**Background**

A research institute builds machines for fire and rescue services. Crews want to look into damaged plants and buildings, and send in instruments or supplies, before people enter. Debris stops their wheeled carriers. The institute's robotics group needs an electric six-legged walking robot, which it will build and maintain itself, ten a year.

**Goals**

- Carry 30 kg at 0.5 m/s on level ground, and also up a 15° slope. The load is two 15 kg panniers, one on each side of the top. Each is fixed by four M5 screws on 200 × 80 mm.
- Step over debris 200 mm high.
- Walk along a gangway 1.0 m wide, and park in a bay 2.1 × 1.0 m.
- Walk for 30 minutes on one charge.
- Carry the services' instruments: a laser scanner 103 mm across and 72 mm high, with one 1/4-20 UNC thread, which must look over the other equipment; a forward depth camera with two M3 threads 45 mm apart; and a radio.
- Stop by a hand button that works without the computer. After a stop or a power failure, even laden, the robot must come to rest undamaged.
- Need few kinds of spare, since crews repair joints on site.

**Constraints**

- Mass 60 kg without payload.
- 48 V supply, to match the services' chargers.
- Rain, dust, and the water and grit that the feet throw up.
- Cost of parts and labour: €90,000 a robot.
- The maker is a small machine and sheet-metal shop. It can't work carbon fibre, and no single piece may need more than €2,000 of tooling.

# The design

**What one leg has to bear**

1. I size for 99 kg: 30 kg of payload and my estimate of 69 kg for the robot, which is over the brief's 60 kg. That is 970 N. Three feet carry it while the other three swing.

2. The stride is 180 mm, centred under each hip. The middle hips stand 530 mm from the robot's centre and the corner hips 265 mm, so at mid-stride each foot of a tripod bears a third. At the stride's end the lone middle foot bears (265 + 90)/(530 + 265) = 45 %, or 434 N.

3. Laden, the hips walk 570 mm high. The foot is then up to 187 mm from its knee horizontally: 434 N × 0.187 m = 81 N m. A hip drive bears most on a corner leg whose foot is 60 mm outward: 287 N × 0.180 m = 52 N m.

**Legs at the ends, for the gangway**

4. Three legs along each side, with knees pointing outward, is the obvious layout. On a 540 mm track, with the hips 570 mm high and a foot lifted 110 mm on each side, it measures 2 × (270 + 223 + 61 + 10) = 1,128 mm over the knee levers and can't pass the gangway. A narrower track would fit, but gives away sideways stability. So three legs point forward and three backward. The width is then set by the drives at the hips: 0.83 m.

5. The thigh is 320 mm long, and the foot 300 mm along the shank from the knee. Lying down, the robot is 1.90 m long. A thigh 100 mm longer would use up the parking bay.

**One drive, eighteen times**

6. Roll joints need less torque than knees, but a second drive size would add spares and split a batch of 180. All axes share one drive. Its motor gives 1.25 N m steady and 3.2 N m peak. Through 50:1 at 75 % efficiency that is 46 and 120 N m, rounded down, at 2,400/50 = 48 rpm, or 288°/s. The reducer is rated at 51 N m; its peak limit must be confirmed with the supplier.

7. Finished actuators would save work but bring their own price and housings. I buy frameless motors and strain wave component sets and turn the housings here, which serves the cost aim.

8. A thin crossed roller bearing, 60 × 76 × 8 mm, carries each output. A lock ring that clamped it with 10 kN would hold 10 kN × 60 mm/4 = 150 N m of tilt. In walking, 434 N of leg load and 1.1 kN from the rod that works the knee act 32 mm beside the hip drive's bearing and tilt it by 50 N m. A roll peak of 120 N m on top makes 170 N m, more than that. With the rod at its hardest, 3.5 kN, it is 3,934 N × 0.032 m + 120 N m = 246 N m: the ring must clamp with over 246 × 4/0.06 N = 16.4 kN. So it is tightened to 230 N m, which gives 17 kN even at a friction of 0.2. The bearing itself would then bear 3.9 kN + 2 × 246 N m/0.068 m = 11.2 kN, over its rated 8.7 kN. So the controller must limit the two together: the rod to 2.2 kN while the roll drive peaks, which makes 8.6 kN, the roll drive to 30 N m while the rod is at its hardest, which makes 8.5 kN, and in proportion between. That leaves under 3 % for shocks, so a stronger bearing or lower limits must be settled. A fall can still exceed that, and is to be tested.

**No motor at the knee**

9. A drive at the knee would be swung with every step and need a cable down the leg. Instead, hip and knee drives sit face to face on two cheeks, with thigh and crank between them. A rod joins the 100 mm crank to an equal lever on the shank.

10. The rod works hardest with the knee bent only 35°: 120 N m/(0.1 m × sin 20°) = 3.5 kN. The rod ends are rated at 10 kN. The 12 × 1.5 mm tube would buckle at 4.7 kN over the full 320 mm, a margin of 1.3.

11. With the hips 570 mm high, a side push at the sole reaches the roll drive's peak at 120/0.57 = 211 N. It loads each knee bush with 211 × 326/12 = 5.7 kN, too much for ball bearings of this size. Composite bushes on hardened sleeves take it at 48 MPa, or 64 with half of the 3.9 kN above, against about 140 in slow movement.

12. Thigh and shank are aluminium 7075 tubes, 38 × 2 and 25 × 3 mm, bonded and pinned to milled fittings; the foot's plug is only bonded. The thigh root's 32 × 24 mm beam sees 120,000/3,072 = 39 MPa at the roll peak. I estimate 200 MPa at the root of the knee fork's slot, still to be tested. 7075 endures only about 160 over 500 million cycles, so the number of such peaks must be worked out.

**A frame that doesn't twist**

13. Four 28 × 1.5 mm rails carry the middle legs beyond the bay. The leg's load bends each by 434/4 N × 257/2 mm = 14 N m, and the roll drive's peak by 120/(4 × 0.105) N × 257/2 mm = 37 N m. Together that is at most 65 MPa, against a yield of about 275. All four weigh 1.3 kg, so carbon would save little even if the shop could work it.

14. The corner roll drives hang on arms of 8 mm bulkheads. Alone, such an arm twists enough for 100 N of traction to move the foot an estimated 6 mm. A truss on each side ties front and rear arms together.

**Coming to rest without brakes**

15. Eighteen brakes would add mass and length. Instead, two relays in series cut the drives' supply, and a damper loads the motors so that the robot sinks. I estimate 0.6 m/s. That could catch whoever presses the button: the damper must slow it enough to step clear, or all eighteen drives need brakes after all, whose room beside the belly tub and added mass must still be checked.

16. Four rubber feet under the bulkheads' keels are to take the landing. They are rated at 4 × 36 = 144 kg at rest and stand 10 mm below the belly. Stopping 99 kg from 0.6 m/s within those 10 mm takes 2.8 kN on average, twice that rating: it needs slower sinking or stronger feet. A knee that lands first slides out on a nylon skid.

**Power, instruments and weather**

17. The controller limits the legs to a steady 30 A; electronics add up to 2 A. A 20 Ah pack gives 20/32 h = 37 minutes. It lies low in the belly.

18. The scanner stands on a 110 mm mast, and the camera on a boom clamped to the upper rails. Each leg has a 15 A fuse and a junction board. Cables hang in loops at the hips, and none runs down a leg. Lip seals, plug boots and gaskets are there to keep water out, and the boards are to be varnished, which the model doesn't show yet.

**Making**

- Drive housings, shafts and pins: turned, with bearing seats cut in one chucking where they must run true.
- Yokes, cheeks, cranks and leg ends: milled from 7075, with rounded inside corners.
- Bulkheads and trusses: laser-cut plate, then milled at seats and ends.
- Deck, wings, tub and trays: laser-cut 5052, bent where needed.
- Mast, box stand, board covers and skids: printed in nylon powder, without tools.
- Feet and plug boots: rubber, pressed in small moulds.

**Assembly and service**

1. Build the drives; bond thighs, shanks and rods in jigs.
2. Join rails and hip bulkheads; add end panels, boom bridges and end bulkheads, then tray and trusses.
3. Fit roll drives, yokes, both halves of each hip, shanks and rods.
4. Add wings, wiring, deck and boom.
5. Raise the battery from below and close the tub.

A hatch 98 × 118 mm reaches the fuses and battery plug. To change the battery, the robot is hoisted by four lifting bars. It must then be set on trestles under the rails, with the hoist still hooked on, before anyone reaches beneath. Two steel trestles, not in the model yet, are to come with each robot, 700 mm high, 300 mm wide and good for 100 kg each, with a grooved block for each rail. They go just outside the end panels, and the legs hang clear of the floor.

**Check against the brief**

- 30 kg at 0.5 m/s: peak torque met, 81 of 120 N m, if the reducer's supplier confirms that peak. With feet lifted 110 mm the drives need about 250 of 288°/s. Heating is to be tested; I estimate 33 N m rms at the hip and 37 at the knee, against 46.
- 15° slope: to be tested; I estimate a 90 N m peak.
- 200 mm debris: met on joint range, with knees bent 118° of 165°, or 125° to clear it by 30 mm, but at a slower walk.
- Gangway: met, 0.83 of 1.0 m. Parking: met, 1.90 × 0.83 of 2.1 × 1.0 m.
- 30 minutes: 37 by calculation, to be tested.
- Instruments and panniers: mounts met, clear view missed. The scanner looks level over box, radio, boom and the two antennas. These are 110 mm high, since 400 mm whips would cross its view; their range is to be tested. Panniers over 129 mm high would cross it too, and the mast must rise as far as they need: how high will they be?
- Hand stop, and rest after power loss: missed until the robot sinks more slowly or has brakes, and its roll joints have end stops; then to be tested.
- Few spares: met, one kind of drive for all 18 axes. Changing one on site is to be tried.
- 60 kg: missed, about 69 kg, and more if the drives need brakes. Reducers, motors and output bearings alone weigh 16 kg. I see no cheap way to shed 9 kg: will 69 kg do for the institute?
- 48 V: met by the pack. Its charging voltage, plug and 5 A limit must still be matched to the services' chargers.
- Weather: to be tested. The tub's vents and foot windows are open and the hatch has no gasket, so the bay first needs baffles and a hatch seal.
- €90,000: not costed. The common drive, component gear sets and tool-free printing serve it.
- €2,000 of tooling a piece: not costed; feet and plug boots need moulds.

Weak spots: laden at 488 mm the knee peaks at 105 N m and would overheat, so that height is for short spells. The front middle thigh stops 2° above level to keep its rod off the boom's clamps. Roll has no end stop and may pass 25° if power fails in a side step; it needs one, and the blow on it has to be worked out. A fall can load the hip drive's bearing beyond its rating.

Not yet in the model that follows:

- Holding up release: slower sinking, roll stops, rest feet, the hip bearing's margin, the reducer's peak limit, the bay's sealing, varnish, trestles, the match to the chargers, both costings.
- Waiting for the institute's answer, and release with it: mass, height of the panniers and so of the mast.

design.py (build123d, millimetres) builds the pieces and their assembly, and ends with product, the parts list, where each made piece names the folder of its shop programs. Its other words: bodies: what moves as one, the first standing still; joins: how the copies of a body hold; joints: a tree, each at 0 in the pose drawn; stops: copies that meet at the end of a range; loops: pins that close a linkage; couples: gears, screws, belts and cables; order: each copy with the way it comes from, and how far; show: about six seconds of the product at work; carries: the load of its use; yearly: how many are made in a year; spec: the ratings, loads, sizes and flows of such a product; drives: what moves each axis; tools: tool points with their payload; balances: it walks, flies, swims or balances; harnesses: wires and cables with their ends, holds and runs, cut to length. Part 1 of 4:

FILE: design.py
"""Six-legged walking robot: three legs at each end, with three like drives at every hip.

A roll drive turns a yoke. The yoke carries the hip and knee drives face to face; one swings the
thigh, the other a crank, which works the shank through a rod.
"""

import math
from collections import defaultdict

from build123d import *


# ---------------------------------------------------------------- layout and pose
MIDDLE_HIP_X = 530
CORNER_HIP_X, CORNER_HIP_Y = 265, 270
THIGH, SHANK, LEVER = 320, 300, 100
SHANK_OFFSET = 25  # from the knee pin to the axis of the shank's tube
LEVER_ANGLE = 165  # from the shank's tube
ROLL_REACH = 66  # from the hip's centre back to the roll drive's output
HIP_GAP = 21  # from the leg's plane to the outputs of the hip and knee drives
ROLL_RANGE, HIP_RANGE, KNEE_RANGE = (-25, 25), (-20, 120), (35, 165)  # lying on its rest feet takes 163 at the knees
UNDER_BOOM = -2  # here the front middle thigh meets its stop: 3 degrees on, its rod would strike the clamps of the boom
SPLAY = 3
LEGS = {  # hip x, hip y, roll, thigh below level, bend of the knee
    "front middle": (MIDDLE_HIP_X, 0, 0, 39, 114),
    "front right": (CORNER_HIP_X, -CORNER_HIP_Y, -SPLAY, 59, 112),
    "front left": (CORNER_HIP_X, CORNER_HIP_Y, SPLAY, 57, 114),
    "rear middle": (-MIDDLE_HIP_X, 0, 0, -2, 126),
    "rear right": (-CORNER_HIP_X, -CORNER_HIP_Y, SPLAY, 45, 89),
    "rear left": (-CORNER_HIP_X, CORNER_HIP_Y, -SPLAY, 45, 89),
}

# ---------------------------------------------------------------- fits and fasteners
EDGE = 0.5  # lead-in chamfer
PRESS, SLIP, PILOT_PLAY, BOND, TUBE_BOND = 0.01, 0.03, 0.08, 0.05, 0.2  # on the diameter
NIP = 0.15  # gap that a cover or housing keeps, so that its screws clamp the bearing's ring
FORK_PLAY, FORK_LEAD = 0.1, 0.8  # room in a fork until its pin's screw closes it, and the lead-in at its mouth
ROOT_R = 3  # milled fillet where a section steps
CLEAR = {2.5: 2.7, 3: 3.4, 4: 4.5, 5: 5.5, 6: 6.6}
PITCH = {2.5: 0.45, 3: 0.5, 4: 0.7, 5: 0.8, 6: 1, 8: 1.25}
CAP_HEAD = {2.5: (4.5, 2), 3: (5.5, 2.5), 4: (7, 3), 5: (8.5, 4), 6: (10, 5), 6.35: (9.5, 4.76)}  # ISO 4762: head, key
BUTTON_HEAD = {3: (5.7, 1.65, 2), 4: (7.6, 2.2, 2.5), 5: (9.5, 2.75, 3), 6: (10.5, 3.3, 4)}  # ISO 7380: head, height, key
STANDOFF_HOLE, STANDOFF_H, INSERT_HOLE, INSERT_L = 4.2, 8, 5, 8
CLINCH = {4: (5.4, 7.9, 2), 5: (6.4, 8.7, 2), 6: (8.7, 11, 4)}  # clinch nuts: hole, body, height

# ---------------------------------------------------------------- drive: z runs back from the output face
MOUNT_Z, PLATE = 1, 8  # the cheek or bulkhead that carries the drive
DRIVE_D, GEAR_D, MOTOR_D, CAP_D, CAP_PAD_D = 92, 88, 84, 62, 38
MOUNT_PCD, MOUNT_SCREWS, TAPPED = 84, 6, 12
LINK_PCD, LINK_SCREWS, LINK_GRIP, PILOT_D, PILOT_H = 50, 6, 7, 38, 3
DOWEL_D, DOWEL_L, DOWEL_OUT = 4, 12, 4
COLLAR_D, SEAL_D, SEAL_W, SEAL_Z, THROAT_D = 65, 72, 4, 2.5, 67
ROLLER_BORE, ROLLER_D, ROLLER_W, ROLLER_Z = 60, 76, 8, 7.5
LOCK_D, LOCK_PITCH, LOCK_SLOTS, LOCK_SLOT, LOCK_Z = 68, 1, 6, (5, 1.5), ROLLER_Z + ROLLER_W  # M60 x 1
RELIEF_D, RELIEF_Z = 58.6, (14.2, 15.8)  # run-out of that thread
RIM_Z, WEB_Z, WEB_BACK_Z, HOLLOW_D = 10, 14, 20, 54
SPOKES, SPOKE_ANGLE, WINDOW_R, WINDOW_W, WINDOW_ARC = 4, 22.5, 23.5, 6, 62
CUP_Z, CUP_D, CUP_BOSS, CUP_BOSS_T, CUP_BORE, CUP_PCD, CUP_SCREWS = 21.2, 63, 40, 5.3, 20, 30, 8  # size 25 cup set
SPLINE_Z, SPLINE_D, SPLINE_W, SPLINE_PCD, CUP_ROOM = 43, 85, 10, 75, 65
TIE_PCD, TIE_ANGLES, BRACKET_ANGLES = 76, (45, 135, 225, 315), (315, 45)
SPLINE_ANGLES = [a for a in range(15, 360, 30) if a not in TIE_ANGLES]
FRICTION_SHIM_T, STEM_HUB_D, STEM_HUB_H = 0.15, 12, 9
CUP_WASHER_T, STEM_D, STEM_BORE, STEM_Z, STEM_END_Z = 4, 6, 4, 24, 96
FINE_PITCH, STEM_THREAD_Z, STEM_TIP_D = 0.5, (87, 94), 5.3  # M6 x 0.5
GUIDE_BORE, GUIDE_D, GUIDE_W, GUIDE_Z, GUIDE_LIP, GUIDE_ROOM_Z = 8, 12, 3.5, 89, 11, 87  # MR128
POTTING_D, POTTING_T, POTTING_DEPTH, GAUGE_TAIL = 55, 0.8, 3, (3.6, 1, 4)
POCKET_D, POCKET_PCD, POCKETS = 8, 76.5, 12
WAVE_BORE, WAVE_Z, WAVE_END_Z, KEY_W, KEY_L, KEY_DEPTH, KEY_Z = 15, 40, 53.5, 5, 10, 3, 47  # DIN 6885 key
CIRCLIP_GROOVE, CIRCLIP_T, SHAFT_Z, SHAFT_BORE, SHAFT_SHOULDER, SHAFT_END_Z = 14.3, 1, 37, 7, 19.5, 96.5  # DIN 471
BALL_BORE, BALL_D, BALL_W, BALL_LIP, FRONT_BALL_Z, REAR_BALL_Z, SPRING_H = 17, 26, 5, 22.5, 56, 88, 1.4  # 6803
COVER_D, COVER_T, COVER_PCD, COVER_SCREWS, SUNK_HEAD = 43, 2, 33, 3, 6.72  # ISO 10642 M3
DRUM_HOLES, DRUM_HOLE, DRUM_PCD = 8, 8, 29
STATOR_D, STATOR_BORE, STATOR_Z, STACK, WINDING_H, WINDING_D = 70, 51, 67, 18, 5, 66
ROTOR_D, ROTOR_BORE, ROTOR_Z, ROTOR_L = 49.8, 40, 65, 22
GEAR_Z, GEAR_STEP_Z, GEAR_WALL_Z, SEAM_Z = MOUNT_Z + PLATE + NIP, 23, 28, 49
MOTOR_WALL_Z, MOTOR_STEP_Z, SHIELD_Z, MOTOR_END_Z, CAP_Z, CAP_SHOULDER_Z, CAP_END_Z = 55, 60, 91, 93, 95.5, 98.5, 116
CAP_WALL, SOCKET_W, SOCKET_X, NOTCH_R = 1.5, 17, 22, 3.5
LID_Z, LID_T, LID_OPENING, LID_PCD, LID_ANGLES = CAP_END_Z + 1.5, 1, 22, 30, (60, 180, 300)
GLUE_HOLES, GLUE_HOLE, GLUE_Z = 4, 3, 80
WALL_RECESS, SHIELD_RECESS = (42, 64, 2.8), (34, 64, 2)  # inside, outside, depth
BOOT_END_X, BOOT_WALL, BOOT_LIP, BOOT_SQUEEZE = 40, 1.5, 1.2, 0.2
HEAD_ROOM, PEG_ROOM = 4.5, (10, 3)
MAGNET_Z, MAGNET_T, MAGNET_D, MAGNET_BORE, OUTPUT_MAGNET_Z, OUTPUT_MAGNET_D = 96.4, 3, 36, 28, 97, 12
CARRIER_Z, CARRIER_THREAD, CARRIER_WEB, CARRIER_LIP, SPANNER_HOLE, SPANNER_PCD = REAR_BALL_Z + BALL_W, 16, 1.2, 0.6, 2, 22.5  # M16 x 0.5
SHAFT_RELIEF_D, SHAFT_RELIEF_Z = 15.2, (CARRIER_Z - 0.2, CARRIER_Z + 0.8)  # run-out of that thread
ENCODER_HUB_Z, ENCODER_COLLAR, ENCODER_SLOT = 88, 10.5, (2, 1)
ROTOR_CHIP_R, OUTPUT_CHIP_R = MAGNET_D / 2 + 0.5, OUTPUT_MAGNET_D / 2 - 0.1  # each encoder stands over its magnet's rim
BOARD_T, SERVO_Z, SERVO_D, SERVO_PCD, SERVO_ANGLES, LEDGE_D = 1.6, 102, 57, 51, (30, 150, 270), 45
THERMAL_PAD_D, THERMAL_PAD_T, LEDGE_Z = 58.4, 0.5, SERVO_Z - 0.4
PHASE_Y, PHASE_PITCH, THERMISTOR_Y, LEAD_SLOT, LEAD_Y = 25, 3.8, 26.2, (19, 11), 27.5
DRIVE_PINS_X, GAUGE_SOCKET_X = 17.3, -17
PLUG_DROOP, ROLL_PLUG = 60, -90  # the hip and knee plugs point inboard and down, a roll drive's straight down
BRACKET_T, BRACKET_CLIP_X = 5, 46

# ---------------------------------------------------------------- leg
HUB_D, HUB_POCKET, ARM_Z = 66, 60, 17
YOKE_W, YOKE_H, YOKE_T, YOKE_SCREW = 2 * (HIP_GAP + MOUNT_Z), 78, 20, (13.5, 32)
YOKE_TAPPED, CHEEK_PIN_D, CHEEK_PIN_L, CHEEK_PIN_Y = 17, 6, YOKE_W + 2 * PLATE, 11
THIGH_D, THIGH_WALL, THIGH_TUBE, THIGH_LAP, THIGH_HOLLOW, CROSS_PIN_D = 38, 2, (125, 235), 40, 28, 4
PIN_ROOM = 5  # a leg tube's hole round its cross pin: it takes up the scatter of saw and jig, and fills with glue
STOP_X, STOP_LUG, STOP_PAD, STOP_EAR = 63, (22, 14, 13), (18, 10, 3), 17
NECK_Z, NECK_END, BEAM_NOSE, NECK_CONE, WAIST_X, WAIST_R = 7, 80, 12, 16, 56, 12
FORK_GAP, FORK_W, FORK_NOSE, FORK_DEPTH, FORK_TAPER = 24.2, 34, 13, 30, 45
KNEE_PIN_D, THRUST_D, THRUST_T, SLEEVE_L = 12, 21, 1, (FORK_GAP - FORK_PLAY) / 2
PIN_HEAD_T, KNEE_HEAD_D, LEVER_HEAD_D = 2, 17, 12
PIN_ROOT, PIN_MOUTH = 0.5, 0.6  # radius under the head of a hardened pin, and the chamfer that clears it
CRANK_TIP, CRANK_Z, CRANK_BOSS = 12, 8, 16
HEAD_T, HEAD_ROUND, KNEE_BOSS, ELBOW_X, LEVER_TIP, CLEVIS_DEPTH = 20, 3, 17, -24, 10, 17
SHANK_D, SHANK_WALL, SHANK_TUBE, SHANK_LAP = 25, 3, (66, 270), 50
WEB_X, FLARE_X, SCOOP_X, SCOOP_R = 45, (41, 52), 54, 10  # the head swells into its socket, first in width, then in thickness
SHANK_SOCKET_D, SHANK_MOUTH_D, MOUTH_TAPER = 32, 28, 20
SKID, SKID_T, SKID_CHEEK = (50, 17), 3, 1.5
FOOT_D, FOOT_FLAT, CORE_D, CORE_NECK, CORE_END, FOOT_COLLAR, FOOT_STUD = 58, 24, 42, 28, 26, 32, 16
RUN_OUT_D, RUN_OUT_L = 9, 3  # room for the end of the stud's thread
ROD_D, ROD_WALL, ROD_SEAT, ROD_TUBE, ROD_LAP = 12, 1.5, 27, 62, 25

# ---------------------------------------------------------------- rod end, ISO 12240-4 series K
ROD_END_D = 8  # bore in the ball (H7)
ROD_END_TH = 8  # thread
ROD_END_PITCH = 1.25  # thread pitch
ROD_END_B = 12  # ball width
ROD_END_C = 9  # eye width
ROD_END_HEAD = 24  # eye diameter
ROD_END_BALL = 15.88  # ball diameter
ROD_END_H = 42  # ball's centre to the end of the stud
ROD_END_TL = 25  # thread length

# ---------------------------------------------------------------- frame: heights count from the hips
RAIL_D, RAIL_WALL, RAIL_Y, RAIL_TOP, RAIL_LOW, RAIL_END = 28, 1.5, 75, 76, -70, 466
RAILS = [(side * RAIL_Y, height) for height in (RAIL_TOP, RAIL_LOW) for side in (-1, 1)]
RAIL_FLANGE, RAIL_FLANGE_HOLES, RAIL_SLEEVE_D, RAIL_LAP, RAIL_PIN_Z = (46, 34, 6), (36, 24), 32, 30, 18
CLAMP_R, EAR_W, EAR_END, EAR_SCREW, SLIT = 19, 17, 28, 22, 3
BULKHEAD_X = CORNER_HIP_X - ROLL_REACH - MOUNT_Z  # outer face
BAY_X, BAY_Y, KEEL_Z = BULKHEAD_X - PLATE, 118, -120
SHEET, THICK_SHEET, BEND_R, THICK_BEND_R = 2, 3, 2.5, 4
DECK_Z, DECK_X, DECK_Y, TONGUE_X, TONGUE_Y = 94, 216, 268, 282, 128
DECK_TOP = DECK_Z + THICK_SHEET
DECK_SCREW_Y = (-104, -50, 50, 104)
POST_H, POSTS = 40, ((126, 260), (168, 260), (209, 260), (209, 190))
WING_Z, WING_Y, WING_SCREW_Y, SKIRT_X = DECK_Z - POST_H - THICK_SHEET, 121, (140, 240), 112
CORNER_PLATE = (118, 182)  # its inner corner
BELLY_Z, BELLY_X, BELLY_SLOPE, TUB_X, TUB_SCREW_Z = -138, 170, 20, 260, (-68, -105)
VENTS, VENT_PITCH, VENT_AT, VENT_SIZE = 7, 11, (-50, -30), (40, 5)
PANEL_HOLE, BUTTON_AT, SKIRT_HOLE_Z = 22.3, (-10, -75), 76
BUTTON_DEPTH, STOP_DEPTH, METER_DEPTH = 16, 40, 22
PANEL_POST, PANEL_LOW, PANEL_POSTS = 60, -100, [(side * 107, height) for side in (-1, 1) for height in (-88, 64)]
LEG_BOARD, LEG_BOARD_HOLES, LEG_SOCKET_PITCH, LEG_WINDOW = (50, 110), (40, 56), 22, (24, 68)
WING_BOARD_AT, PANEL_BOARD_Z, TRUNK_PINS_Y = (162, 184), -40, -38.5
BOARD_COVER_H, BOARD_COVER_WALL, COVER_WELL, COVER_FLOOR, TRUNK_NOTCH = 27, 1.5, 7, 2, (17, 16)
GASKET, GASKET_HOLE = (34, 78, 8), (13, 7.5)
TRUSS_Y, TRUSS_Z, TRUSS_H, TRUSS_POST, TRUSS_BAYS = 219, 3, 90, 15, 4
CLIP_Y, CLIP_Z = [WING_BOARD_AT[1] + k * LEG_SOCKET_PITCH for k in (-1, 0, 1)], -22
TRAY_Z, TRAY_Y, TRAY_LIP, TRAY_END, TRAY_SCREW = -24, 88, 20, BAY_X - 1, (BAY_X - 5, 44)
TRAY_LEDGE, TRAY_LEDGE_L, LEDGE_SCREW_Y = 12, 160, 60
BATTERY, PAD_T, BATTERY_PLATE_Y, KEEL_SCREW_Y = (330, 112, 86), 5, 96, 45
BATTERY_PLATE_LIP, BATTERY_TAB_Y, REST_FOOT_AT = 22, 87, (180, 70)  # the feet reach under the keels
FOOT_WINDOW_W, FOOT_WINDOW_R, FOOT_WINDOW_IN, FOOT_WINDOW_OUT = 42, 8, 10, 34  # along floor and ramp from their bend
PAD_SQUEEZED = 3.5  # under the straps
STRAP_X, STRAP_W, STRAP_SCREW_Y, STRAP_END_Y = 100, 25, 73, 82
POWER_BOARD, POWER_X = (180, 160), -84
POWER_HOLES = [(x, y) for x in (-85, 85) for y in (-75, 0, 75)] + [(-18, -75), (-18, 75), (-30, -4), (28, -4), (-2, -29)]
POWER_SOCKETS = {"J1": (12, -42), "J2": (40, 8), "J3": (40, -16), "J4": (40, 32), "J5": (-42, 8), "J6": (-42, -16), "J7": (-42, 32), "J8": (78, 23),
                 "J9": (34, 70), "J10": (64, -46), "J11": (78, -30), "J12": (72, 70), "J13": (56, 70), "J14": (14, 70), "J15": (-42, 75),
                 "J16": (-56, 75)}
STOP_LINES, RESET_LINES = ["STOP_FEED", "ARMED", "RETURN", "GND"], ["RESET", "LATCH"]
COMPUTER_BUS = [f"{line}_{k}" for k in range(1, 7) for line in ("CANH", "CANL")] + ["PULSES", "GND", "RELEASED", "PRESSED", "MIDDLE_ON", "K2_OPEN", "BUS_ON", "GND"]
COMPUTER, COMPUTER_X, COMPUTER_HOLES = (116, 108, 48), 122, (95, 90)
IMU, IMU_X, IMU_HOLES = (36, 40, 16), 34, 26
RESISTOR, RESISTOR_AT, RESISTOR_HOLES = (28, 50, 16), (-62, 185), 40  # on the left wing

# ---------------------------------------------------------------- on the deck
MAST, MAST_WALL, MAST_TOP, MAST_WINDOW, MAST_WINDOW_Z, MAST_HOLES, GUSSET = (88, 80, 110), 4, 6, (36, 60), 52, (70, 62), (30, 75)
SCANNER_D, SCANNER_BASE, SCANNER_WINDOW, SCANNER_H = 103, 19, 38, 72
BOX, BOX_X, BOX_HOLES, STAND_H = (92, 80, 28), 146, (70, 58), 47
RADIO, RADIO_X, RADIO_HOLES = (76, 84, 34), -192, (56, 60)
WHIP_AT, WHIP_L, WHIP_BASE, STUB_X, STUB_L = (-253, 90), 110, 28, 30, 50  # the antennas stay under the scanner's window
HANDLE, HANDLE_AT, HANDLE_HOLES = (62, 12, 23), (226, 119), 50
HANDLE_BAR = 6  # leaves 38 x 17 for a hook or a sling's eye
GROMMET_AT, GROMMET_HOLE, GROMMET_BORE = (60, 106), 30, 23
HATCH_X, HATCH, HATCH_OPENING, HATCH_HOLES = -99, (106, 146), (98, 118), (84, 133)
CHARGE_AT, RESET_AT = (-100, 106), (-136, 106)
PAYLOAD_Y, PAYLOAD_HOLES = 190, (200, 80)  # four M5 on each side, for a pannier of 15 kg
DECK_TIES, TIE_SLOT, TIE_PITCH = [(-70, -83), (-70, 83), (-10, -92), (-10, 92), (135, -88), (240, -60)], (3, 7), 9
BOOM_Z, BOOM, BOOM_BRIDGES, BOOM_SLIT = 147, (340, 640), (350, 426), 34
COLLAR_X, TIP_LAP, TIP_D, TIP_NECK, TIP_L, TIP_BORE = 616, 36, 34, 24, 46, 18
CAMERA, CAMERA_UP, CAMERA_HOLES = (90, 25, 25), 8, 45

# ---------------------------------------------------------------- cable clip
P_CLIP_NYLON_D = 6  # diameter of the cable or bundle that it holds
P_CLIP_NYLON_W = 10  # width of the band
P_CLIP_NYLON_T = 1.2  # thickness of the band
P_CLIP_NYLON_BEND = 1  # inner radius of the upper leg's bend
P_CLIP_NYLON_HOLE = 4.4  # screw hole
P_CLIP_NYLON_HX = 11.0  # from the cable's axis to the screw
P_CLIP_NYLON_END = 16.0  # from the cable's axis to the legs' end

# ---------------------------------------------------------------- rest foot
RUBBER_FOOT_D = 38  # diameter at the product
RUBBER_FOOT_D2 = 32  # diameter at the floor
RUBBER_FOOT_H = 25  # height
RUBBER_FOOT_HOLE = 6.4  # hole for the screw
RUBBER_FOOT_SINK = 13  # recess for the screw's head
RUBBER_FOOT_SEAT = 7.0  # from the product to the face under the screw's head
RUBBER_FOOT_WASHER = 14.6  # washer's outside diameter

# ---------------------------------------------------------------- knee bush, ISO 3547
FLANGED_BUSH_COMPOSITE_BORE = 15  # shaft diameter
FLANGED_BUSH_COMPOSITE_OD = 17  # housing bore
FLANGED_BUSH_COMPOSITE_L = 9  # length in all, flange included
FLANGED_BUSH_COMPOSITE_FLANGE = 23  # flange diameter
FLANGED_BUSH_COMPOSITE_WALL = 1.0  # wall and flange thickness
FLANGED_BUSH_COMPOSITE_CH = 0.6  # length of the 20 degree lead-in outside


# ================================================================ helpers
BASE = (Align.CENTER, Align.CENTER, Align.MIN)
FLIP = Rot(0, 180, 0)


def polar(radius, angle):
    return radius * math.cos(math.radians(angle)), radius * math.sin(math.radians(angle))


def circle_of(diameter, angles, z=0):
    return [(*polar(diameter / 2, a), z) for a in angles]


def even(count):
    return [k * 360 / count for k in range(count)]


def four(x, y):
    return [(i * x, j * y) for i in (-1, 1) for j in (-1, 1)]


def grid(pitch, x=0, y=0):
    return [(x + u, y + v) for u, v in four(pitch[0] / 2, pitch[1] / 2)]


def section(*corners, zero=0):
    """Half section of a piece that is round about Z. A corner is (diameter, z) or (diameter, z, chamfer)."""
    spots, points = [Vector(c[0] / 2, 0, c[1] - zero) for c in corners], []
    for k, (spot, corner) in enumerate(zip(spots, corners)):
        beside = (spots[k - 1], spots[(k + 1) % len(spots)])
        points += [spot + (other - spot).normalized() * corner[2] for other in beside] if len(corner) > 2 else [spot]
    return Face(Wire.make_polygon(points))


def ring_section(bore, outside, width, edge=0.3):
    return section((bore, 0, edge), (outside, 0, edge), (outside, width, edge), (bore, width, edge))


def outline(*circles):
    """The face inside a belt that runs anticlockwise round circles (x, y, radius); a negative radius is a hollow."""
    normals = []
    for (x0, y0, r0), (x1, y1, r1) in zip(circles, circles[1:] + circles[:1]):
        normals.append(math.atan2(y1 - y0, x1 - x0) - math.acos((r0 - r1) / math.hypot(x1 - x0, y1 - y0)))

    def rim(circle, angle):
        return circle[0] + circle[2] * math.cos(angle), circle[1] + circle[2] * math.sin(angle)

    edges = []
    for k, circle in enumerate(circles):
        start, end = normals[k - 1], normals[k]
        turn = (end - start) % math.tau - (math.tau if circle[2] < 0 else 0)
        if circle[2]:
            edges.append(Edge.make_three_point_arc(rim(circle, start), rim(circle, start + turn / 2), rim(circle, end)))
        edges.append(Edge.make_line(rim(circle, end), rim(circles[(k + 1) % len(circles)], end)))
    return Face(Wire(edges))


def folded(plane, points, thickness, radius):
    """Section of a bent sheet whose metal lies to the left of the points."""
    right = [Vector(p) for p in points]
    normals = [Vector(0, 0, 1).cross(b - a).normalized() for a, b in zip(right, right[1:])]
    pairs = list(zip(normals[:1] + normals, normals + normals[-1:]))
    left = [p + (a + b) * (thickness / (1 + a.dot(b))) for p, (a, b) in zip(right, pairs)]
    out, back = [], []
    for p, q, (a, b) in zip(right, left, pairs):
        turn = a.cross(b).Z
        bend = 0 if abs(turn) < 1e-9 else radius + thickness if turn > 0 else -radius
        centre = p + (a + b) * (bend / (1 + a.dot(b)))
        out.append((centre.X, centre.Y, bend))
        back.append((centre.X, centre.Y, thickness - bend) if bend else (q.X, q.Y, 0))
    return plane * outline(*out, *back[::-1])


def blind_hole(diameter, depth):
    """A drilled hole with its point, at the present locations."""
    Hole(diameter / 2, depth)
    with Locations(Pos(0, 0, -depth) * FLIP):
        Cone(diameter / 2, 0, diameter / 2 * math.tan(math.radians(20)), align=BASE, mode=Mode.SUBTRACT)


def facing(point, way):
    """A location at a point, with its z along a way."""
    return Location(Plane(point, z_dir=way))


def drive_seat(x, first_screw, *turns):
    """Cuts the seat of a drive into a plate: throat, seal bore, pilot for the bearing, screw holes, and a dowel hole for each way it is turned."""
    seal, pilot = SEAL_Z - MOUNT_Z, ROLLER_Z - MOUNT_Z
    bore = section((0, 0), (THROAT_D, 0), (THROAT_D, seal), (SEAL_D, seal), (SEAL_D, pilot), (ROLLER_D, pilot),
                   (ROLLER_D, PLATE - 0.3), (ROLLER_D + 0.6, PLATE), (0, PLATE))
    revolve(Pos(x, 0) * bore, Axis((x, 0, 0), (0, 0, 1)), mode=Mode.SUBTRACT)
    with Locations((x, 0)), PolarLocations(MOUNT_PCD / 2, MOUNT_SCREWS, first_screw):
        Hole(CLEAR[4] / 2)
    with Locations((x, 0)), Locations(*circle_of(MOUNT_PCD, [90 + turn for turn in turns])):
        Hole(DOWEL_D / 2)


def link_face(seat):
    """Gives a link its pilot, screw holes and dowel hole; the z of seat points into the drive."""
    pilot = section((0, 0), (PILOT_D - PILOT_PLAY, 0), (PILOT_D - PILOT_PLAY, PILOT_H, EDGE), (0, PILOT_H))
    revolve(seat * pilot, Axis.Z)
    with PolarLocations(LINK_PCD / 2, LINK_SCREWS):
        Hole(CLEAR[5] / 2)
    with Locations((0, LINK_PCD / 2)):
        Hole(DOWEL_D / 2)


def fork_slot(depth, nose, gap):
    """Section of a slot round a pin at the origin; it opens toward x with a lead-in."""
    half = [(-depth, gap / 2), (nose - FORK_LEAD, gap / 2), (nose + FORK_LEAD, gap / 2 + 2 * FORK_LEAD)]
    return Face(Wire.make_polygon([(x, 0, z) for x, z in half] + [(x, 0, -z) for x, z in half[::-1]]))


def milled_away(floor, way):
    """Takes away all that stands on a floor, and leaves a fillet round it."""
    room = Solid.extrude(floor, (0, 0, way * HUB_D))
    add(room.fillet(ROOT_R, room.faces().sort_by(Axis.Z)[::way][0].edges()), mode=Mode.SUBTRACT)


def clamp_ears(clamps):
    """Adds a ring with its ear to a sketch for each (x, y, way of the ear: 1 up, -1 down)."""
    for x, y, way in clamps:
        with Locations((x, y)):
            Circle(CLAMP_R)
        with Locations((x, y + way * EAR_END / 2)):
            RectangleRounded(EAR_W, EAR_END, 2)


def clamp_cuts(clamps):
    """Bores and slits each clamp; its screw comes from outside and is tapped into the inner ear."""
    for x, y, way in clamps:
        with Locations((x, y)):
            Hole(RAIL_D / 2)
        with Locations((x, y + way * EAR_END / 2)):
            Box(SLIT, EAR_END + 2, PLATE, align=BASE, mode=Mode.SUBTRACT)
        with Locations(clamp_screw(x, y, way)):
            Hole(CLEAR[4] / 2, EAR_W / 2)
            Hole(2, EAR_W)


def clamp_screw(x, y, way):
    side = -1 if x < 0 else 1
    return facing((x + side * EAR_W / 2, y + way * EAR_SCREW, PLATE / 2), (side, 0, 0))


END_CLAMPS = [(x, y, 1 if y > 0 else -1) for x, y in RAILS]
BRIDGE_CLAMPS = [(-RAIL_Y, 0, -1), (RAIL_Y, 0, -1), (0, BOOM_Z - RAIL_TOP, 1)]
CAMERA_CLAMPS = [(0, 0, -1)]
LEVER_PIN = polar(LEVER, LEVER_ANGLE)
LEVER_SLANT = math.degrees(math.atan2(LEVER_PIN[1] + SHANK_OFFSET, LEVER_PIN[0] - ELBOW_X))
CHEEK_PINS = [facing((-CHEEK_PIN_L / 2, side * CHEEK_PIN_Y, YOKE_SCREW[0]), (1, 0, 0)) for side in (-1, 1)]
CRANK_GRIP = ARM_Z + ROD_END_B / 2
CLIP_SCREW_Y = [y - P_CLIP_NYLON_HX for y in CLIP_Y]
DRIVE_CABLE_Z = CAP_SHOULDER_Z + BRACKET_T + P_CLIP_NYLON_T + P_CLIP_NYLON_D / 2
TRUSS_SCREW_Z = [k * (TRUSS_H - PLATE) / 2 for k in (-1, 0, 1)]
TRUSS_SCREWS = [(side * TRUSS_Y, TRUSS_Z + z) for side in (-1, 1) for z in TRUSS_SCREW_Z]


# ================================================================ drive: made pieces
def make_gear_housing():
    """It stands clear of the plate, so that its six screws clamp the output bearing's outer ring; a dowel clocks it."""
    seat = ROLLER_D - PRESS
    with BuildPart() as housing:
        revolve(section((seat, GEAR_Z, 0.3), (DRIVE_D, GEAR_Z, EDGE), (DRIVE_D, GEAR_STEP_Z), (GEAR_D, GEAR_STEP_Z + 2),
                        (GEAR_D, SEAM_Z - 0.2, 0.3), (SPLINE_D, SEAM_Z - 0.2, 0.3), (SPLINE_D, SPLINE_Z), (CUP_ROOM, SPLINE_Z),
                        (CUP_ROOM, GEAR_WALL_Z), (SEAL_D, GEAR_WALL_Z), (SEAL_D, ROLLER_Z + ROLLER_W),
                        (seat, ROLLER_Z + ROLLER_W), zero=GEAR_Z), Axis.Z)
        with Locations(FLIP), PolarLocations(MOUNT_PCD / 2, MOUNT_SCREWS):
            Hole(2, TAPPED)
        with Locations(Pos(0, MOUNT_PCD / 2) * FLIP):
            Hole(DOWEL_D / 2, DOWEL_L - DOWEL_OUT + 1)
        with Locations(*circle_of(SPLINE_PCD, SPLINE_ANGLES, SPLINE_Z - GEAR_Z)):
            Hole(2, TAPPED)
        with Locations(*circle_of(TIE_PCD, TIE_ANGLES, SPLINE_Z - GEAR_Z)):
            Hole(1.5, TAPPED)
        with Locations(*circle_of(POCKET_PCD, even(POCKETS), SPLINE_Z - GEAR_Z)):
            Hole(POCKET_D / 2, TAPPED)  # lighten the wall
    return housing.part


def flange_windows():
    with BuildSketch() as windows:
        with BuildLine(mode=Mode.PRIVATE):
            window = CenterArc((0, 0), WINDOW_R, SPOKE_ANGLE + (360 / SPOKES - WINDOW_ARC) / 2, WINDOW_ARC)
        with PolarLocations(0, SPOKES):
            SlotArc(window, WINDOW_W)
    return windows.sketch


def make_torque_flange():
    """The output. Its hub takes the flexspline's torque and passes it to the rim through four gauged spokes."""
    seat, boss = ROLLER_BORE + PRESS, CUP_Z - FRICTION_SHIM_T
    with BuildPart() as flange:
        revolve(section((PILOT_D, 0, EDGE), (COLLAR_D, 0, 1), (COLLAR_D, ROLLER_Z), (seat, ROLLER_Z), (seat, RELIEF_Z[0]),
                        (RELIEF_D, RELIEF_Z[0]), (RELIEF_D, RELIEF_Z[1]), (ROLLER_BORE, RELIEF_Z[1]),
                        (ROLLER_BORE, WEB_BACK_Z, EDGE), (CUP_BOSS, WEB_BACK_Z), (CUP_BOSS, boss), (CUP_BORE - SLIP, boss),
                        (CUP_BORE - SLIP, CUP_Z + 2, EDGE), (SHAFT_BORE, CUP_Z + 2), (SHAFT_BORE, WEB_Z), (HOLLOW_D, WEB_Z),
                        (HOLLOW_D, RIM_Z), (PILOT_D, RIM_Z)), Axis.Z)
        extrude(Pos(0, 0, WEB_Z) * flange_windows(), WEB_BACK_Z - WEB_Z, mode=Mode.SUBTRACT)
        with Locations(FLIP):
            with PolarLocations(LINK_PCD / 2, LINK_SCREWS):
                Hole(2.5, RIM_Z)
            with Locations((0, LINK_PCD / 2)):
                Hole(DOWEL_D / 2, RIM_Z)
        with PolarLocations(CUP_PCD / 2, CUP_SCREWS):
            Hole(2)
    return flange.part


def make_lock_ring():
    """Clamps the output bearing's inner ring to the flange's collar. Its slots take a socket spanner.

    Tightened to 230 N m, it clamps with at least 17 kN, which holds 255 N m of tilt.
    """
    length = WEB_BACK_Z - LOCK_Z
    with BuildPart() as ring:
        revolve(section((ROLLER_BORE, 0), (LOCK_D, 0, 0.8), (LOCK_D, length, 0.3), (ROLLER_BORE, length)), Axis.Z)
        with BuildSketch(Plane.XY.offset(length)), PolarLocations(LOCK_D / 2, LOCK_SLOTS):
            Rectangle(2 * (LOCK_D - ROLLER_BORE), LOCK_SLOT[0])
        extrude(amount=-LOCK_SLOT[1], mode=Mode.SUBTRACT)
    return ring.part


def make_cup_washer():
    """Spreads the screws' load on the flexspline, and carries the encoder tube."""
    bore = STEM_D + BOND
    with BuildPart() as washer:
        revolve(section((bore, -2.5), (CUP_BORE - SLIP, -2.5, EDGE), (CUP_BORE - SLIP, 0), (CUP_BOSS - 1, 0, EDGE),
                        (CUP_BOSS - 1, CUP_WASHER_T, EDGE), (STEM_HUB_D, CUP_WASHER_T), (STEM_HUB_D, STEM_HUB_H, EDGE), (bore, STEM_HUB_H)), Axis.Z)
        with PolarLocations(CUP_PCD / 2, CUP_SCREWS):
            Hole(CLEAR[4] / 2)
    return washer.part


def plain_tube(outside, wall, length):
    with BuildPart() as tube:
        with BuildSketch():
            Circle(outside / 2)
            Circle(outside / 2 - wall, mode=Mode.SUBTRACT)
        extrude(amount=length)
    return tube.part


def make_encoder_tube():
    """Brings the output's angle to the back of the drive. Its tip seats on the floor of the encoder hub."""
    return turned(section((STEM_BORE, STEM_Z), (STEM_D, STEM_Z), (STEM_D, STEM_THREAD_Z[1] - EDGE), (STEM_TIP_D, STEM_THREAD_Z[1]),
                          (STEM_TIP_D, STEM_END_Z), (STEM_BORE, STEM_END_Z), zero=STEM_Z))


def make_encoder_hub():
    """Carries the output's magnet, and runs in a bearing in the rotor shaft. A forked driver unscrews it, magnet and all, to free the motor.

    Two opposite chips read the magnet: the 0.02 of play that is left moves their mean by 0.02 degrees.
    """
    journal, seat, core, top = GUIDE_BORE - SLIP, GUIDE_BORE - BOND, STEM_D - FINE_PITCH, OUTPUT_MAGNET_Z + MAGNET_T
    with BuildPart() as hub:
        revolve(section((STEM_D, ENCODER_HUB_Z), (journal, ENCODER_HUB_Z, 0.3), (journal, STEM_END_Z), (ENCODER_COLLAR, STEM_END_Z),
                        (ENCODER_COLLAR, OUTPUT_MAGNET_Z), (seat, OUTPUT_MAGNET_Z), (seat, top, 0.3), (STEM_BORE, top), (STEM_BORE, STEM_END_Z),
                        (core, STEM_END_Z), (core, STEM_END_Z - 1), (STEM_D, STEM_END_Z - 1), zero=ENCODER_HUB_Z), Axis.Z)
        with BuildSketch(Plane.XY.offset(top - ENCODER_HUB_Z)):
            Rectangle(ENCODER_COLLAR, ENCODER_SLOT[0])
        extrude(amount=-ENCODER_SLOT[1], mode=Mode.SUBTRACT)
    return hub.part


def make_magnet_carrier():
    """The nut of the rear bearing; a pin spanner unscrews it, magnet and all, to free the end shield. The magnet has as many poles as the motor.

    It is tightened to 3 N m; the motor's hardest reversal twists it with 0.1.
    At its chip the magnet gives 52 mT radial and 64 tangential, the output's magnet 6 and 3: under 7 electrical degrees of error.
    At the output's chips it gives under 0.1 mT, against 56 and 42.
    """
    rim, lip, seat, web = MAGNET_BORE - BOND, MAGNET_BORE + 2, MAGNET_Z + MAGNET_T, MAGNET_Z + CARRIER_WEB
    with BuildPart() as carrier:
        revolve(section((CARRIER_THREAD, CARRIER_Z), (SHAFT_SHOULDER, CARRIER_Z), (SHAFT_SHOULDER, MAGNET_Z), (rim, MAGNET_Z, 0.3), (rim, seat),
                        (lip, seat), (lip, seat + CARRIER_LIP), (MAGNET_BORE - 2, seat + CARRIER_LIP), (MAGNET_BORE - 2, web), (CARRIER_THREAD, web),
                        zero=CARRIER_Z), Axis.Z)
        with PolarLocations(SPANNER_PCD / 2, 2):
            Hole(SPANNER_HOLE / 2)
    return carrier.part


def recess(face, inside, outside, depth):
    """Lightens a wall by a ring-shaped pocket that reaches up from the height of its face."""
    revolve(section((inside, face), (outside, face), (outside, face + depth), (inside, face + depth)), Axis.Z, mode=Mode.SUBTRACT)


GLUE_MOUTHS = [((*polar(MOTOR_D / 2, angle), GLUE_Z - SEAM_Z), (*polar(1, angle), 0)) for angle in even(GLUE_HOLES)]


def make_motor_housing():
    seat, wall = SPLINE_Z + SPLINE_W, FRONT_BALL_Z + BALL_W - NIP
    with BuildPart() as housing:
        revolve(section((SPLINE_D, SEAM_Z, 0.3), (GEAR_D, SEAM_Z, 0.3), (GEAR_D, MOTOR_STEP_Z), (MOTOR_D, MOTOR_STEP_Z + 2),
                        (MOTOR_D, MOTOR_END_Z, 0.3), (STATOR_D + BOND, MOTOR_END_Z, EDGE), (STATOR_D + BOND, STATOR_Z),
                        (WINDING_D + 2, STATOR_Z), (WINDING_D + 2, wall), (BALL_D, wall, 0.3), (BALL_D, FRONT_BALL_Z),
                        (BALL_LIP, FRONT_BALL_Z), (BALL_LIP, MOTOR_WALL_Z), (CUP_ROOM, MOTOR_WALL_Z), (CUP_ROOM, seat),
                        (SPLINE_D, seat), zero=SEAM_Z), Axis.Z)
        with Locations(Pos(0, 0, seat - SEAM_Z) * FLIP), Locations(*circle_of(SPLINE_PCD, SPLINE_ANGLES)):
            Hole(4, HEAD_ROOM)  # room for the heads of the spline's screws
        with Locations(*circle_of(TIE_PCD, TIE_ANGLES)):
            Hole(CLEAR[3] / 2)
        with PolarLocations(COVER_PCD / 2, COVER_SCREWS):
            Hole(1.5)
        recess(MOTOR_WALL_Z - SEAM_Z, *WALL_RECESS)
        with Locations(*[facing(*mouth) for mouth in GLUE_MOUTHS]):
            Hole(GLUE_HOLE / 2, (MOTOR_D - STATOR_D) / 2 + 1)  # the stator's glue is injected here, and fills them
    return housing.part


def make_bearing_cover():
    """Clamps the front bearing's outer ring, which locates the rotor both ways against the wave generator's thrust of 155 N."""
    with BuildPart() as cover:
        Cylinder(COVER_D / 2, COVER_T, align=BASE)
        Hole(BALL_LIP / 2)
        with Locations(*circle_of(COVER_PCD, even(COVER_SCREWS), COVER_T)):
            CounterSinkHole(CLEAR[3] / 2, SUNK_HEAD / 2, COVER_T, 90)
    return cover.part


def make_rotor_spacer():
    """Passes the wave generator's thrust to the front bearing's inner ring."""
    return make_ring(BALL_BORE + 0.1, SHAFT_SHOULDER, FRONT_BALL_Z - WAVE_END_Z, 0)


def make_rotor_shaft():
    nose, seat, drum = WAVE_BORE - SLIP, BALL_BORE + PRESS, ROTOR_BORE - BOND
    groove, shoulder = WAVE_Z - CIRCLIP_T - 0.1, FRONT_BALL_Z + BALL_W
    with BuildPart() as shaft:
        revolve(section((SHAFT_BORE, SHAFT_Z), (nose, SHAFT_Z, EDGE), (nose, groove), (CIRCLIP_GROOVE, groove),
                        (CIRCLIP_GROOVE, WAVE_Z), (nose, WAVE_Z), (nose, WAVE_END_Z + 0.5), (seat, WAVE_END_Z + 0.5, 0.3), (seat, shoulder),
                        (SHAFT_SHOULDER, shoulder), (SHAFT_SHOULDER, ROTOR_Z - 1), (ROTOR_BORE + 3, ROTOR_Z - 1),
                        (ROTOR_BORE + 3, ROTOR_Z), (drum, ROTOR_Z), (drum, ROTOR_Z + ROTOR_L, EDGE),
                        (SHAFT_SHOULDER, ROTOR_Z + ROTOR_L), (SHAFT_SHOULDER, REAR_BALL_Z), (seat, REAR_BALL_Z),
                        (seat, SHAFT_RELIEF_Z[0], 0.3), (SHAFT_RELIEF_D, SHAFT_RELIEF_Z[0]), (SHAFT_RELIEF_D, SHAFT_RELIEF_Z[1]),
                        (CARRIER_THREAD, SHAFT_RELIEF_Z[1]), (CARRIER_THREAD, SHAFT_END_Z, 0.3), (GUIDE_D - PRESS, SHAFT_END_Z, 0.3),
                        (GUIDE_D - PRESS, GUIDE_Z), (GUIDE_LIP, GUIDE_Z), (GUIDE_LIP, GUIDE_ROOM_Z), (SHAFT_BORE, GUIDE_ROOM_Z), zero=SHAFT_Z), Axis.Z)
        with BuildSketch(Plane.YZ.offset(WAVE_BORE / 2 - KEY_DEPTH)), Locations((0, KEY_Z - SHAFT_Z)):
            SlotOverall(KEY_L, KEY_W, rotation=90)
        extrude(amount=KEY_DEPTH, mode=Mode.SUBTRACT)
        with PolarLocations(DRUM_PCD / 2, DRUM_HOLES, 180 / DRUM_HOLES):
            Hole(DRUM_HOLE / 2)  # lighten the drum
    return shaft.part


def shield_blank():
    pilot, ledge, floor = STATOR_D + BOND - PILOT_PLAY, CAP_D - 2 * CAP_WALL - 0.1, REAR_BALL_Z + BALL_W + SPRING_H
    return turned(section((BALL_D, REAR_BALL_Z, 0.3), (BALL_D + 6, REAR_BALL_Z, EDGE), (BALL_D + 6, SHIELD_Z), (pilot, SHIELD_Z, 0.3),
                          (pilot, MOTOR_END_Z), (MOTOR_D, MOTOR_END_Z, 0.3), (MOTOR_D, CAP_Z, 0.3), (ledge, CAP_Z),
                          (ledge, LEDGE_Z, EDGE), (LEDGE_D, LEDGE_Z), (LEDGE_D, CAP_Z), (BALL_LIP, CAP_Z), (BALL_LIP, floor),
                          (BALL_D, floor), zero=MOTOR_END_Z))


def make_end_shield():
    """Carries the rear bearing; its ledge cools the servo board through the thermal pad, and centres the cap."""
    with BuildPart() as shield:
        add(shield_blank())
        recess(SHIELD_Z - MOTOR_END_Z, *SHIELD_RECESS)
        with BuildSketch(), Locations((0, PHASE_Y + 1)):
            RectangleRounded(*LEAD_SLOT, NOTCH_R)  # way of the motor's leads
        extrude(amount=SERVO_Z - SHIELD_Z, both=True, mode=Mode.SUBTRACT)
        with BuildSketch(Plane.XY.offset(LEDGE_Z - MOTOR_END_Z)), Locations((SOCKET_X, 0)):
            Circle(PEG_ROOM[0] / 2)  # room for the socket's peg
        extrude(amount=-PEG_ROOM[1], mode=Mode.SUBTRACT)
        with Locations(*circle_of(TIE_PCD, TIE_ANGLES)):
            Hole(CLEAR[3] / 2)
        with Locations(*circle_of(SERVO_PCD, SERVO_ANGLES)):
            Hole(1.25)
    return shield.part


def make_thermal_pad():
    """Insulating silicone, 2 W/m K. The board's screws squeeze it by a fifth."""
    with BuildPart() as pad:
        with BuildSketch():
            Circle(THERMAL_PAD_D / 2)
            Circle(LEDGE_D / 2, mode=Mode.SUBTRACT)
            with Locations((0, PHASE_Y)):
                Rectangle(*LEAD_SLOT, mode=Mode.SUBTRACT)
            with Locations((SOCKET_X, 0)):
                Circle(PEG_ROOM[0] / 2, mode=Mode.SUBTRACT)
        extrude(amount=THERMAL_PAD_T)
        with Locations(*circle_of(SERVO_PCD, SERVO_ANGLES)):
            Hole(CLEAR[2.5] / 2)
    return pad.part


def boot_plan(margin, end=BOOT_END_X):
    """The notch for the plug and its boot, seen along the drive's axis."""
    with BuildSketch() as plan, Locations((SOCKET_X - margin, 0)):
        RectangleRounded(end - SOCKET_X + margin, SOCKET_W + 2 * margin, NOTCH_R + margin, align=(Align.MIN, Align.CENTER))
    return plan.sketch


def make_drive_cap():
    """Cap, lid, shield and housings are set on each other with flange sealant."""
    room = CAP_D - 2 * CAP_WALL
    with BuildPart() as cap:
        revolve(section((room, CAP_Z, EDGE), (MOTOR_D, CAP_Z, 0.3), (MOTOR_D, CAP_SHOULDER_Z, 1), (CAP_D, CAP_SHOULDER_Z, 1),
                        (CAP_D, CAP_END_Z, 1), (CAP_PAD_D + 3, CAP_END_Z), (CAP_PAD_D, LID_Z), (LID_OPENING, LID_Z),
                        (LID_OPENING, CAP_END_Z - CAP_WALL), (room, CAP_END_Z - CAP_WALL), zero=CAP_Z), Axis.Z)
        extrude(Pos(0, 0, SERVO_Z - CAP_Z) * boot_plan(0), LID_Z - SERVO_Z, mode=Mode.SUBTRACT)
        with Locations(*circle_of(TIE_PCD, TIE_ANGLES)):
            Hole(CLEAR[3] / 2)
        with Locations(*circle_of(LID_PCD, LID_ANGLES)):
            Hole(1.5)
    return cap.part


def make_cap_lid():
    """Opens on the gauge's lead and its plug."""
    with BuildPart() as lid:
        Cylinder(CAP_PAD_D / 2, LID_T, align=BASE)
        with Locations(*circle_of(LID_PCD, LID_ANGLES)):
            Hole(CLEAR[3] / 2)
    return lid.part


def boot_hollow():
    """Room for the plug with its latch, and the cable's way out."""
    floor, roof = SERVO_Z - BOOT_SQUEEZE + BOOT_WALL, CAP_END_Z - CAP_WALL
    with BuildPart() as hollow:
        with BuildSketch(Plane.YZ), Locations((0, (floor + roof) / 2 - SERVO_Z)):
            RectangleRounded(SOCKET_W - 2 * BOOT_WALL, roof - floor, 1)
        extrude(amount=BOOT_END_X - BOOT_WALL)
        with BuildSketch(Plane.YZ), Locations((0, DRIVE_CABLE_Z - SERVO_Z)):
            Circle(P_CLIP_NYLON_D / 2)
        extrude(amount=BOOT_END_X)
    return hollow.part


def make_plug_boot():
    """It is stretched over the plug, hugs the cable, and is set into the cap's notch, which it fills, with silicone sealant that peels off.

    Its hole is drawn as the cable stretches it
    """
    roof, length = CAP_END_Z - SERVO_Z, BOOT_END_X + SOCKET_W
    with BuildPart() as boot:
        extrude(Pos(0, 0, -BOOT_SQUEEZE) * boot_plan(BOOT_SQUEEZE, length), roof + BOOT_SQUEEZE)
        extrude(Pos(0, 0, roof) * boot_plan(BOOT_LIP, length), BOOT_LIP)
        split(bisect_by=Plane.YZ.offset(BOOT_END_X), keep=Keep.BOTTOM)
        Cylinder(CAP_D / 2 - CAP_WALL - BOOT_SQUEEZE, 2 * (roof - CAP_WALL), mode=Mode.SUBTRACT)  # clears the board
        add(boot_hollow(), mode=Mode.SUBTRACT)
    return boot.part


def make_cable_bracket():
    """Lies on the cap under two tie screws, and carries the clip that grips the cable just behind its plug."""
    ears = [(x, y, 5) for x, y, _ in circle_of(TIE_PCD, BRACKET_ANGLES)]
    with BuildPart() as bracket:
        extrude(outline(ears[0], *[(BRACKET_CLIP_X, side * P_CLIP_NYLON_HX, 5) for side in (-1, 1)], ears[1], (0, 0, -CAP_D / 2 - 1.5)), BRACKET_T)
        with BuildSketch():
            RectangleRounded(2 * BOOT_END_X + 1, SOCKET_W + 1.5, 1)  # room for the boot
        extrude(amount=BRACKET_T, mode=Mode.SUBTRACT)
        with Locations(*circle_of(TIE_PCD, BRACKET_ANGLES)):
            Hole(CLEAR[3] / 2)
        with Locations((BRACKET_CLIP_X, P_CLIP_NYLON_HX)):
            Hole(2)
    return bracket.part


def make_servo_board():
    with BuildPart() as board:
        Cylinder(SERVO_D / 2, BOARD_T, align=BASE)
        Hole(STEM_BORE / 2)
        with Locations(*circle_of(SERVO_PCD, SERVO_ANGLES)):
            Hole(CLEAR[2.5] / 2)
        with Locations((DRIVE_PINS_X + 5.82, 0)):
            Hole(1.5)  # peg of a Micro-Fit socket
        with Locations((0, PHASE_Y)), GridLocations(PHASE_PITCH, 0, 3, 1):
            Hole(0.8)  # the motor's leads are soldered in
    return board.part


# ================================================================ drive: bought pieces
def turned(profile):
    with BuildPart() as piece:
        revolve(profile, Axis.Z)
    return piece.part


def make_ring(bore, outside, width, edge=0.3):
    """A bearing ring, washer, shim or ring magnet."""
    return turned(ring_section(bore, outside, width, edge)) if edge else plain_tube(outside, (outside - bore) / 2, width)

def make_roller_outer_ring():
    track, mid = (ROLLER_BORE + ROLLER_D) / 2, ROLLER_W / 2
    return turned(section((track, 0), (ROLLER_D, 0, 0.4), (ROLLER_D, ROLLER_W, 0.4), (track, ROLLER_W), (track, mid + 2.2),
                          (track + 4.4, mid), (track, mid - 2.2)))


def make_roller_inner_ring():
    """The row of crossed rollers is drawn as a ridge on this ring"""
    track, mid = (ROLLER_BORE + ROLLER_D) / 2 - 0.1, ROLLER_W / 2
    return turned(section((ROLLER_BORE, 0, 0.4), (track - 1, 0), (track - 1, mid - 2.7), (track + 4.4, mid), (track - 1, mid + 2.7),
                          (track - 1, ROLLER_W), (ROLLER_BORE, ROLLER_W, 0.4)))


def make_lip_seal():
    """Drawn free: its lip presses 0.3 on the collar, and its rim 0.15 on the bore."""
    lip, rim = COLLAR_D - 0.6, SEAL_D + 0.3
    return turned(section((COLLAR_D + 1, 0), (rim, 0, 0.3), (rim, SEAL_W), (SEAL_D - 2, SEAL_W), (SEAL_D - 2, 1.2),
                          (COLLAR_D + 2.5, 1.2), (COLLAR_D + 1.5, SEAL_W - 0.5), (lip, SEAL_W - 0.5), (lip, SEAL_W - 1.5)))


def make_circlip():
    inner = CIRCLIP_GROOVE / 2
    with BuildPart() as ring:
        with BuildSketch():
            with Locations((0, 0.4)):
                Circle(inner + 1.8)
            with Locations((-3.3, -8.2), (3.3, -8.2)):
                Circle(2)
                Circle(0.85, mode=Mode.SUBTRACT)
            Circle(inner, mode=Mode.SUBTRACT)
            with Locations((0, -inner)):
                Rectangle(3.3, 8, mode=Mode.SUBTRACT)
        extrude(amount=CIRCLIP_T)
    return ring.part


def make_torque_gauge():
    """Bonded to the open back of the flange: a grid on each spoke, and a tab whose leads go down through a window."""
    with BuildPart() as foil:
        with BuildSketch():
            Circle(CUP_BOSS / 2 + 2.5)
            with PolarLocations(WINDOW_R, SPOKES, SPOKE_ANGLE):
                Rectangle(WINDOW_W, 4)
            with Locations((0, WINDOW_R)):
                Rectangle(5, 4)
            Circle(CUP_BOSS / 2 + 0.2, mode=Mode.SUBTRACT)
        extrude(amount=0.3)
        with Locations(Pos(0, WINDOW_R) * FLIP):
            Box(*GAUGE_TAIL, align=BASE)
    return foil.part


def make_gauge_potting():
    """Soft silicone covers the gauge and closes the flange's windows, so that the grease stays in the gear chamber."""
    with BuildPart() as potting:
        add(make_ring(CUP_BOSS, POTTING_D, POTTING_T, 0))
        extrude(flange_windows(), -POTTING_DEPTH)
        add(make_torque_gauge(), mode=Mode.SUBTRACT)
    return potting.part


def make_circular_spline():
    with BuildPart() as ring:
        revolve(ring_section(CUP_D + 0.6, SPLINE_D, SPLINE_W, EDGE), Axis.Z)
        with Locations(*circle_of(SPLINE_PCD, (*SPLINE_ANGLES, *TIE_ANGLES))):
            Hole(CLEAR[4] / 2)
    return ring.part


def make_flexspline():
    teeth = SPLINE_Z - CUP_Z
    with BuildPart() as cup:
        revolve(section((CUP_BORE, 0, 0.4), (CUP_BOSS, 0), (CUP_BOSS, 0.4), (CUP_D - 0.8, 0.4, 2.6), (CUP_D - 0.8, teeth - 1),
                        (CUP_D, teeth), (CUP_D, teeth + SPLINE_W), (CUP_D - 2.3, teeth + SPLINE_W), (CUP_D - 2.3, 1.2, 2.2),
                        (CUP_BOSS, 1.2), (CUP_BOSS, CUP_BOSS_T), (CUP_BORE, CUP_BOSS_T, 0.4)), Axis.Z)
        with PolarLocations(CUP_PCD / 2, CUP_SCREWS):
            Hole(CLEAR[4] / 2)
    return cup.part


def make_friction_shim():
    """Bare faces under the flexspline's eight screws would slip at 85 N m; with it they hold 280."""
    with BuildPart() as shim:
        Cylinder(CUP_BOSS / 2, FRICTION_SHIM_T, align=BASE)
        Hole(CUP_BORE / 2 + 0.1)
        with PolarLocations(CUP_PCD / 2, CUP_SCREWS):
            Hole(CLEAR[4] / 2)
    return shim.part


def make_wave_generator():
    cam, back = CUP_D - 2.6, SPLINE_Z + SPLINE_W - 0.3
    with BuildPart() as plug:
        revolve(section((WAVE_BORE, WAVE_Z), (25, WAVE_Z), (25, SPLINE_Z), (cam, SPLINE_Z, EDGE), (cam, back), (cam - 6, back),
                        (cam - 6, back - 3), (cam - 12, back - 3), (cam - 12, back), (25, back), (25, WAVE_END_Z),
                        (WAVE_BORE, WAVE_END_Z, 0.3), zero=WAVE_Z), Axis.Z)
        with Locations((WAVE_BORE / 2, 0)):
            Box(4.6, KEY_W, 3 * SPLINE_W, mode=Mode.SUBTRACT)
    return plug.part


def make_key():
    with BuildPart() as key:
        with BuildSketch(Plane.YZ):
            SlotOverall(KEY_L, KEY_W, rotation=90)
        extrude(amount=KEY_W)
    return key.part


def make_motor_stator():
    return plain_tube(STATOR_D, (STATOR_D - STATOR_BORE) / 2, STACK)


def make_motor_windings():
    inner = STATOR_BORE + 2
    with BuildPart() as windings:
        for root, crown in ((0, -WINDING_H), (STACK, STACK + WINDING_H)):
            revolve(section((inner, root), (WINDING_D, root), (WINDING_D, crown, 1.5), (inner, crown, EDGE)), Axis.Z)
    return windings.part


def make_wave_washer():
    """Preloads the rotor's bearings, and clings in the shield's bore. Its crests are drawn 0.2 into the shield."""
    wave = (SPRING_H + 0.2 - 0.3) / 2
    rims = [Edge.make_spline([(*polar(d / 2, a), wave * (1 + math.cos(math.radians(3 * a)))) for a in even(36)], periodic=True)
            for d in (BALL_D - 4.4, BALL_D)]
    with BuildPart() as washer:
        extrude(Face.make_surface_from_curves(*rims), amount=0.3, dir=(0, 0, 1))
    return washer.part


# ================================================================ leg
def make_hip_yoke():
    """z runs outward from the roll drive's output, y up."""
    with BuildPart() as yoke:
        Cylinder(HUB_D / 2, LINK_GRIP, align=BASE)
        with BuildSketch(Plane.XY.offset(LINK_GRIP)):
            RectangleRounded(YOKE_W, YOKE_H, 2)
        extrude(amount=YOKE_T - LINK_GRIP)
        link_face(FLIP)
        with Locations((0, 0, YOKE_T)), PolarLocations(LINK_PCD / 2, LINK_SCREWS):
            Hole(5, YOKE_T - LINK_GRIP)
        with Locations(*[facing((x, y, YOKE_SCREW[0]), (x, 0, 0)) for x, y in four(YOKE_W / 2, YOKE_SCREW[1])]):
            Hole(3, YOKE_TAPPED)
        with Locations(*CHEEK_PINS):
            Hole(CHEEK_PIN_D / 2)  # each pin passes both cheeks, and keeps their drives in line
    return yoke.part


def make_hip_cheek():
    """The tail points along x. Two pins locate it on the yoke, and share the drive's torque with the screws."""
    tail, corner = ROLL_REACH - LINK_GRIP - 0.2, 4
    with BuildPart() as cheek:
        extrude(outline((0, 0, DRIVE_D / 2), (tail - corner, corner - YOKE_H / 2, corner), (tail - corner, YOKE_H / 2 - corner, corner)), PLATE)
        drive_seat(0, 0, -PLUG_DROOP, PLUG_DROOP)
        with Locations(*[(ROLL_REACH - YOKE_SCREW[0], side * YOKE_SCREW[1]) for side in (-1, 1)]):
            Hole(CLEAR[6] / 2)
        with Locations(*[(ROLL_REACH - YOKE_SCREW[0], side * CHEEK_PIN_Y) for side in (-1, 1)]):
            Hole(CHEEK_PIN_D / 2)
        with Locations((tail, 0)):
            Hole(6.5)  # clears a screw of the yoke
    return cheek.part


PADDLE_HALF = THIGH_D / 2 + 0.5
STOP_AT = Rot(0, 0, -UNDER_BOOM) * Pos(-STOP_X, -PADDLE_HALF - STOP_PAD[2] - STOP_LUG[1] / 2)


def make_stop_cheek():
    """The cheek under the boom. Its lug stops the thigh beside the rod's way, with or without power: 120 N m presses the pad with 1.9 kN."""
    with BuildPart() as lug:
        with BuildSketch() as ear:
            Circle(DRIVE_D / 2)
            add(outline((0, 0, STOP_EAR), (*tuple(STOP_AT.position)[:2], STOP_EAR)))
            fillet([v for v in ear.vertices() if v.X < 0 and math.hypot(v.X, v.Y) < DRIVE_D / 2 + 1], 8)
            Circle(DRIVE_D / 2 - EDGE, mode=Mode.SUBTRACT)
        extrude(amount=PLATE)
        with BuildSketch(), Locations(STOP_AT):
            RectangleRounded(*STOP_LUG[:2], 2)
        extrude(amount=-STOP_LUG[2])
        fillet(lug.faces().filter_by(Plane.XY).sort_by(Axis.Z)[1].inner_wires()[0].edges(), ROOT_R)
        add(make_hip_cheek())
    return lug.part


def make_stop_pad():
    """Hard rubber, 90 Shore A."""
    with BuildPart() as pad:
        Box(*STOP_PAD, align=BASE)
    return pad.part
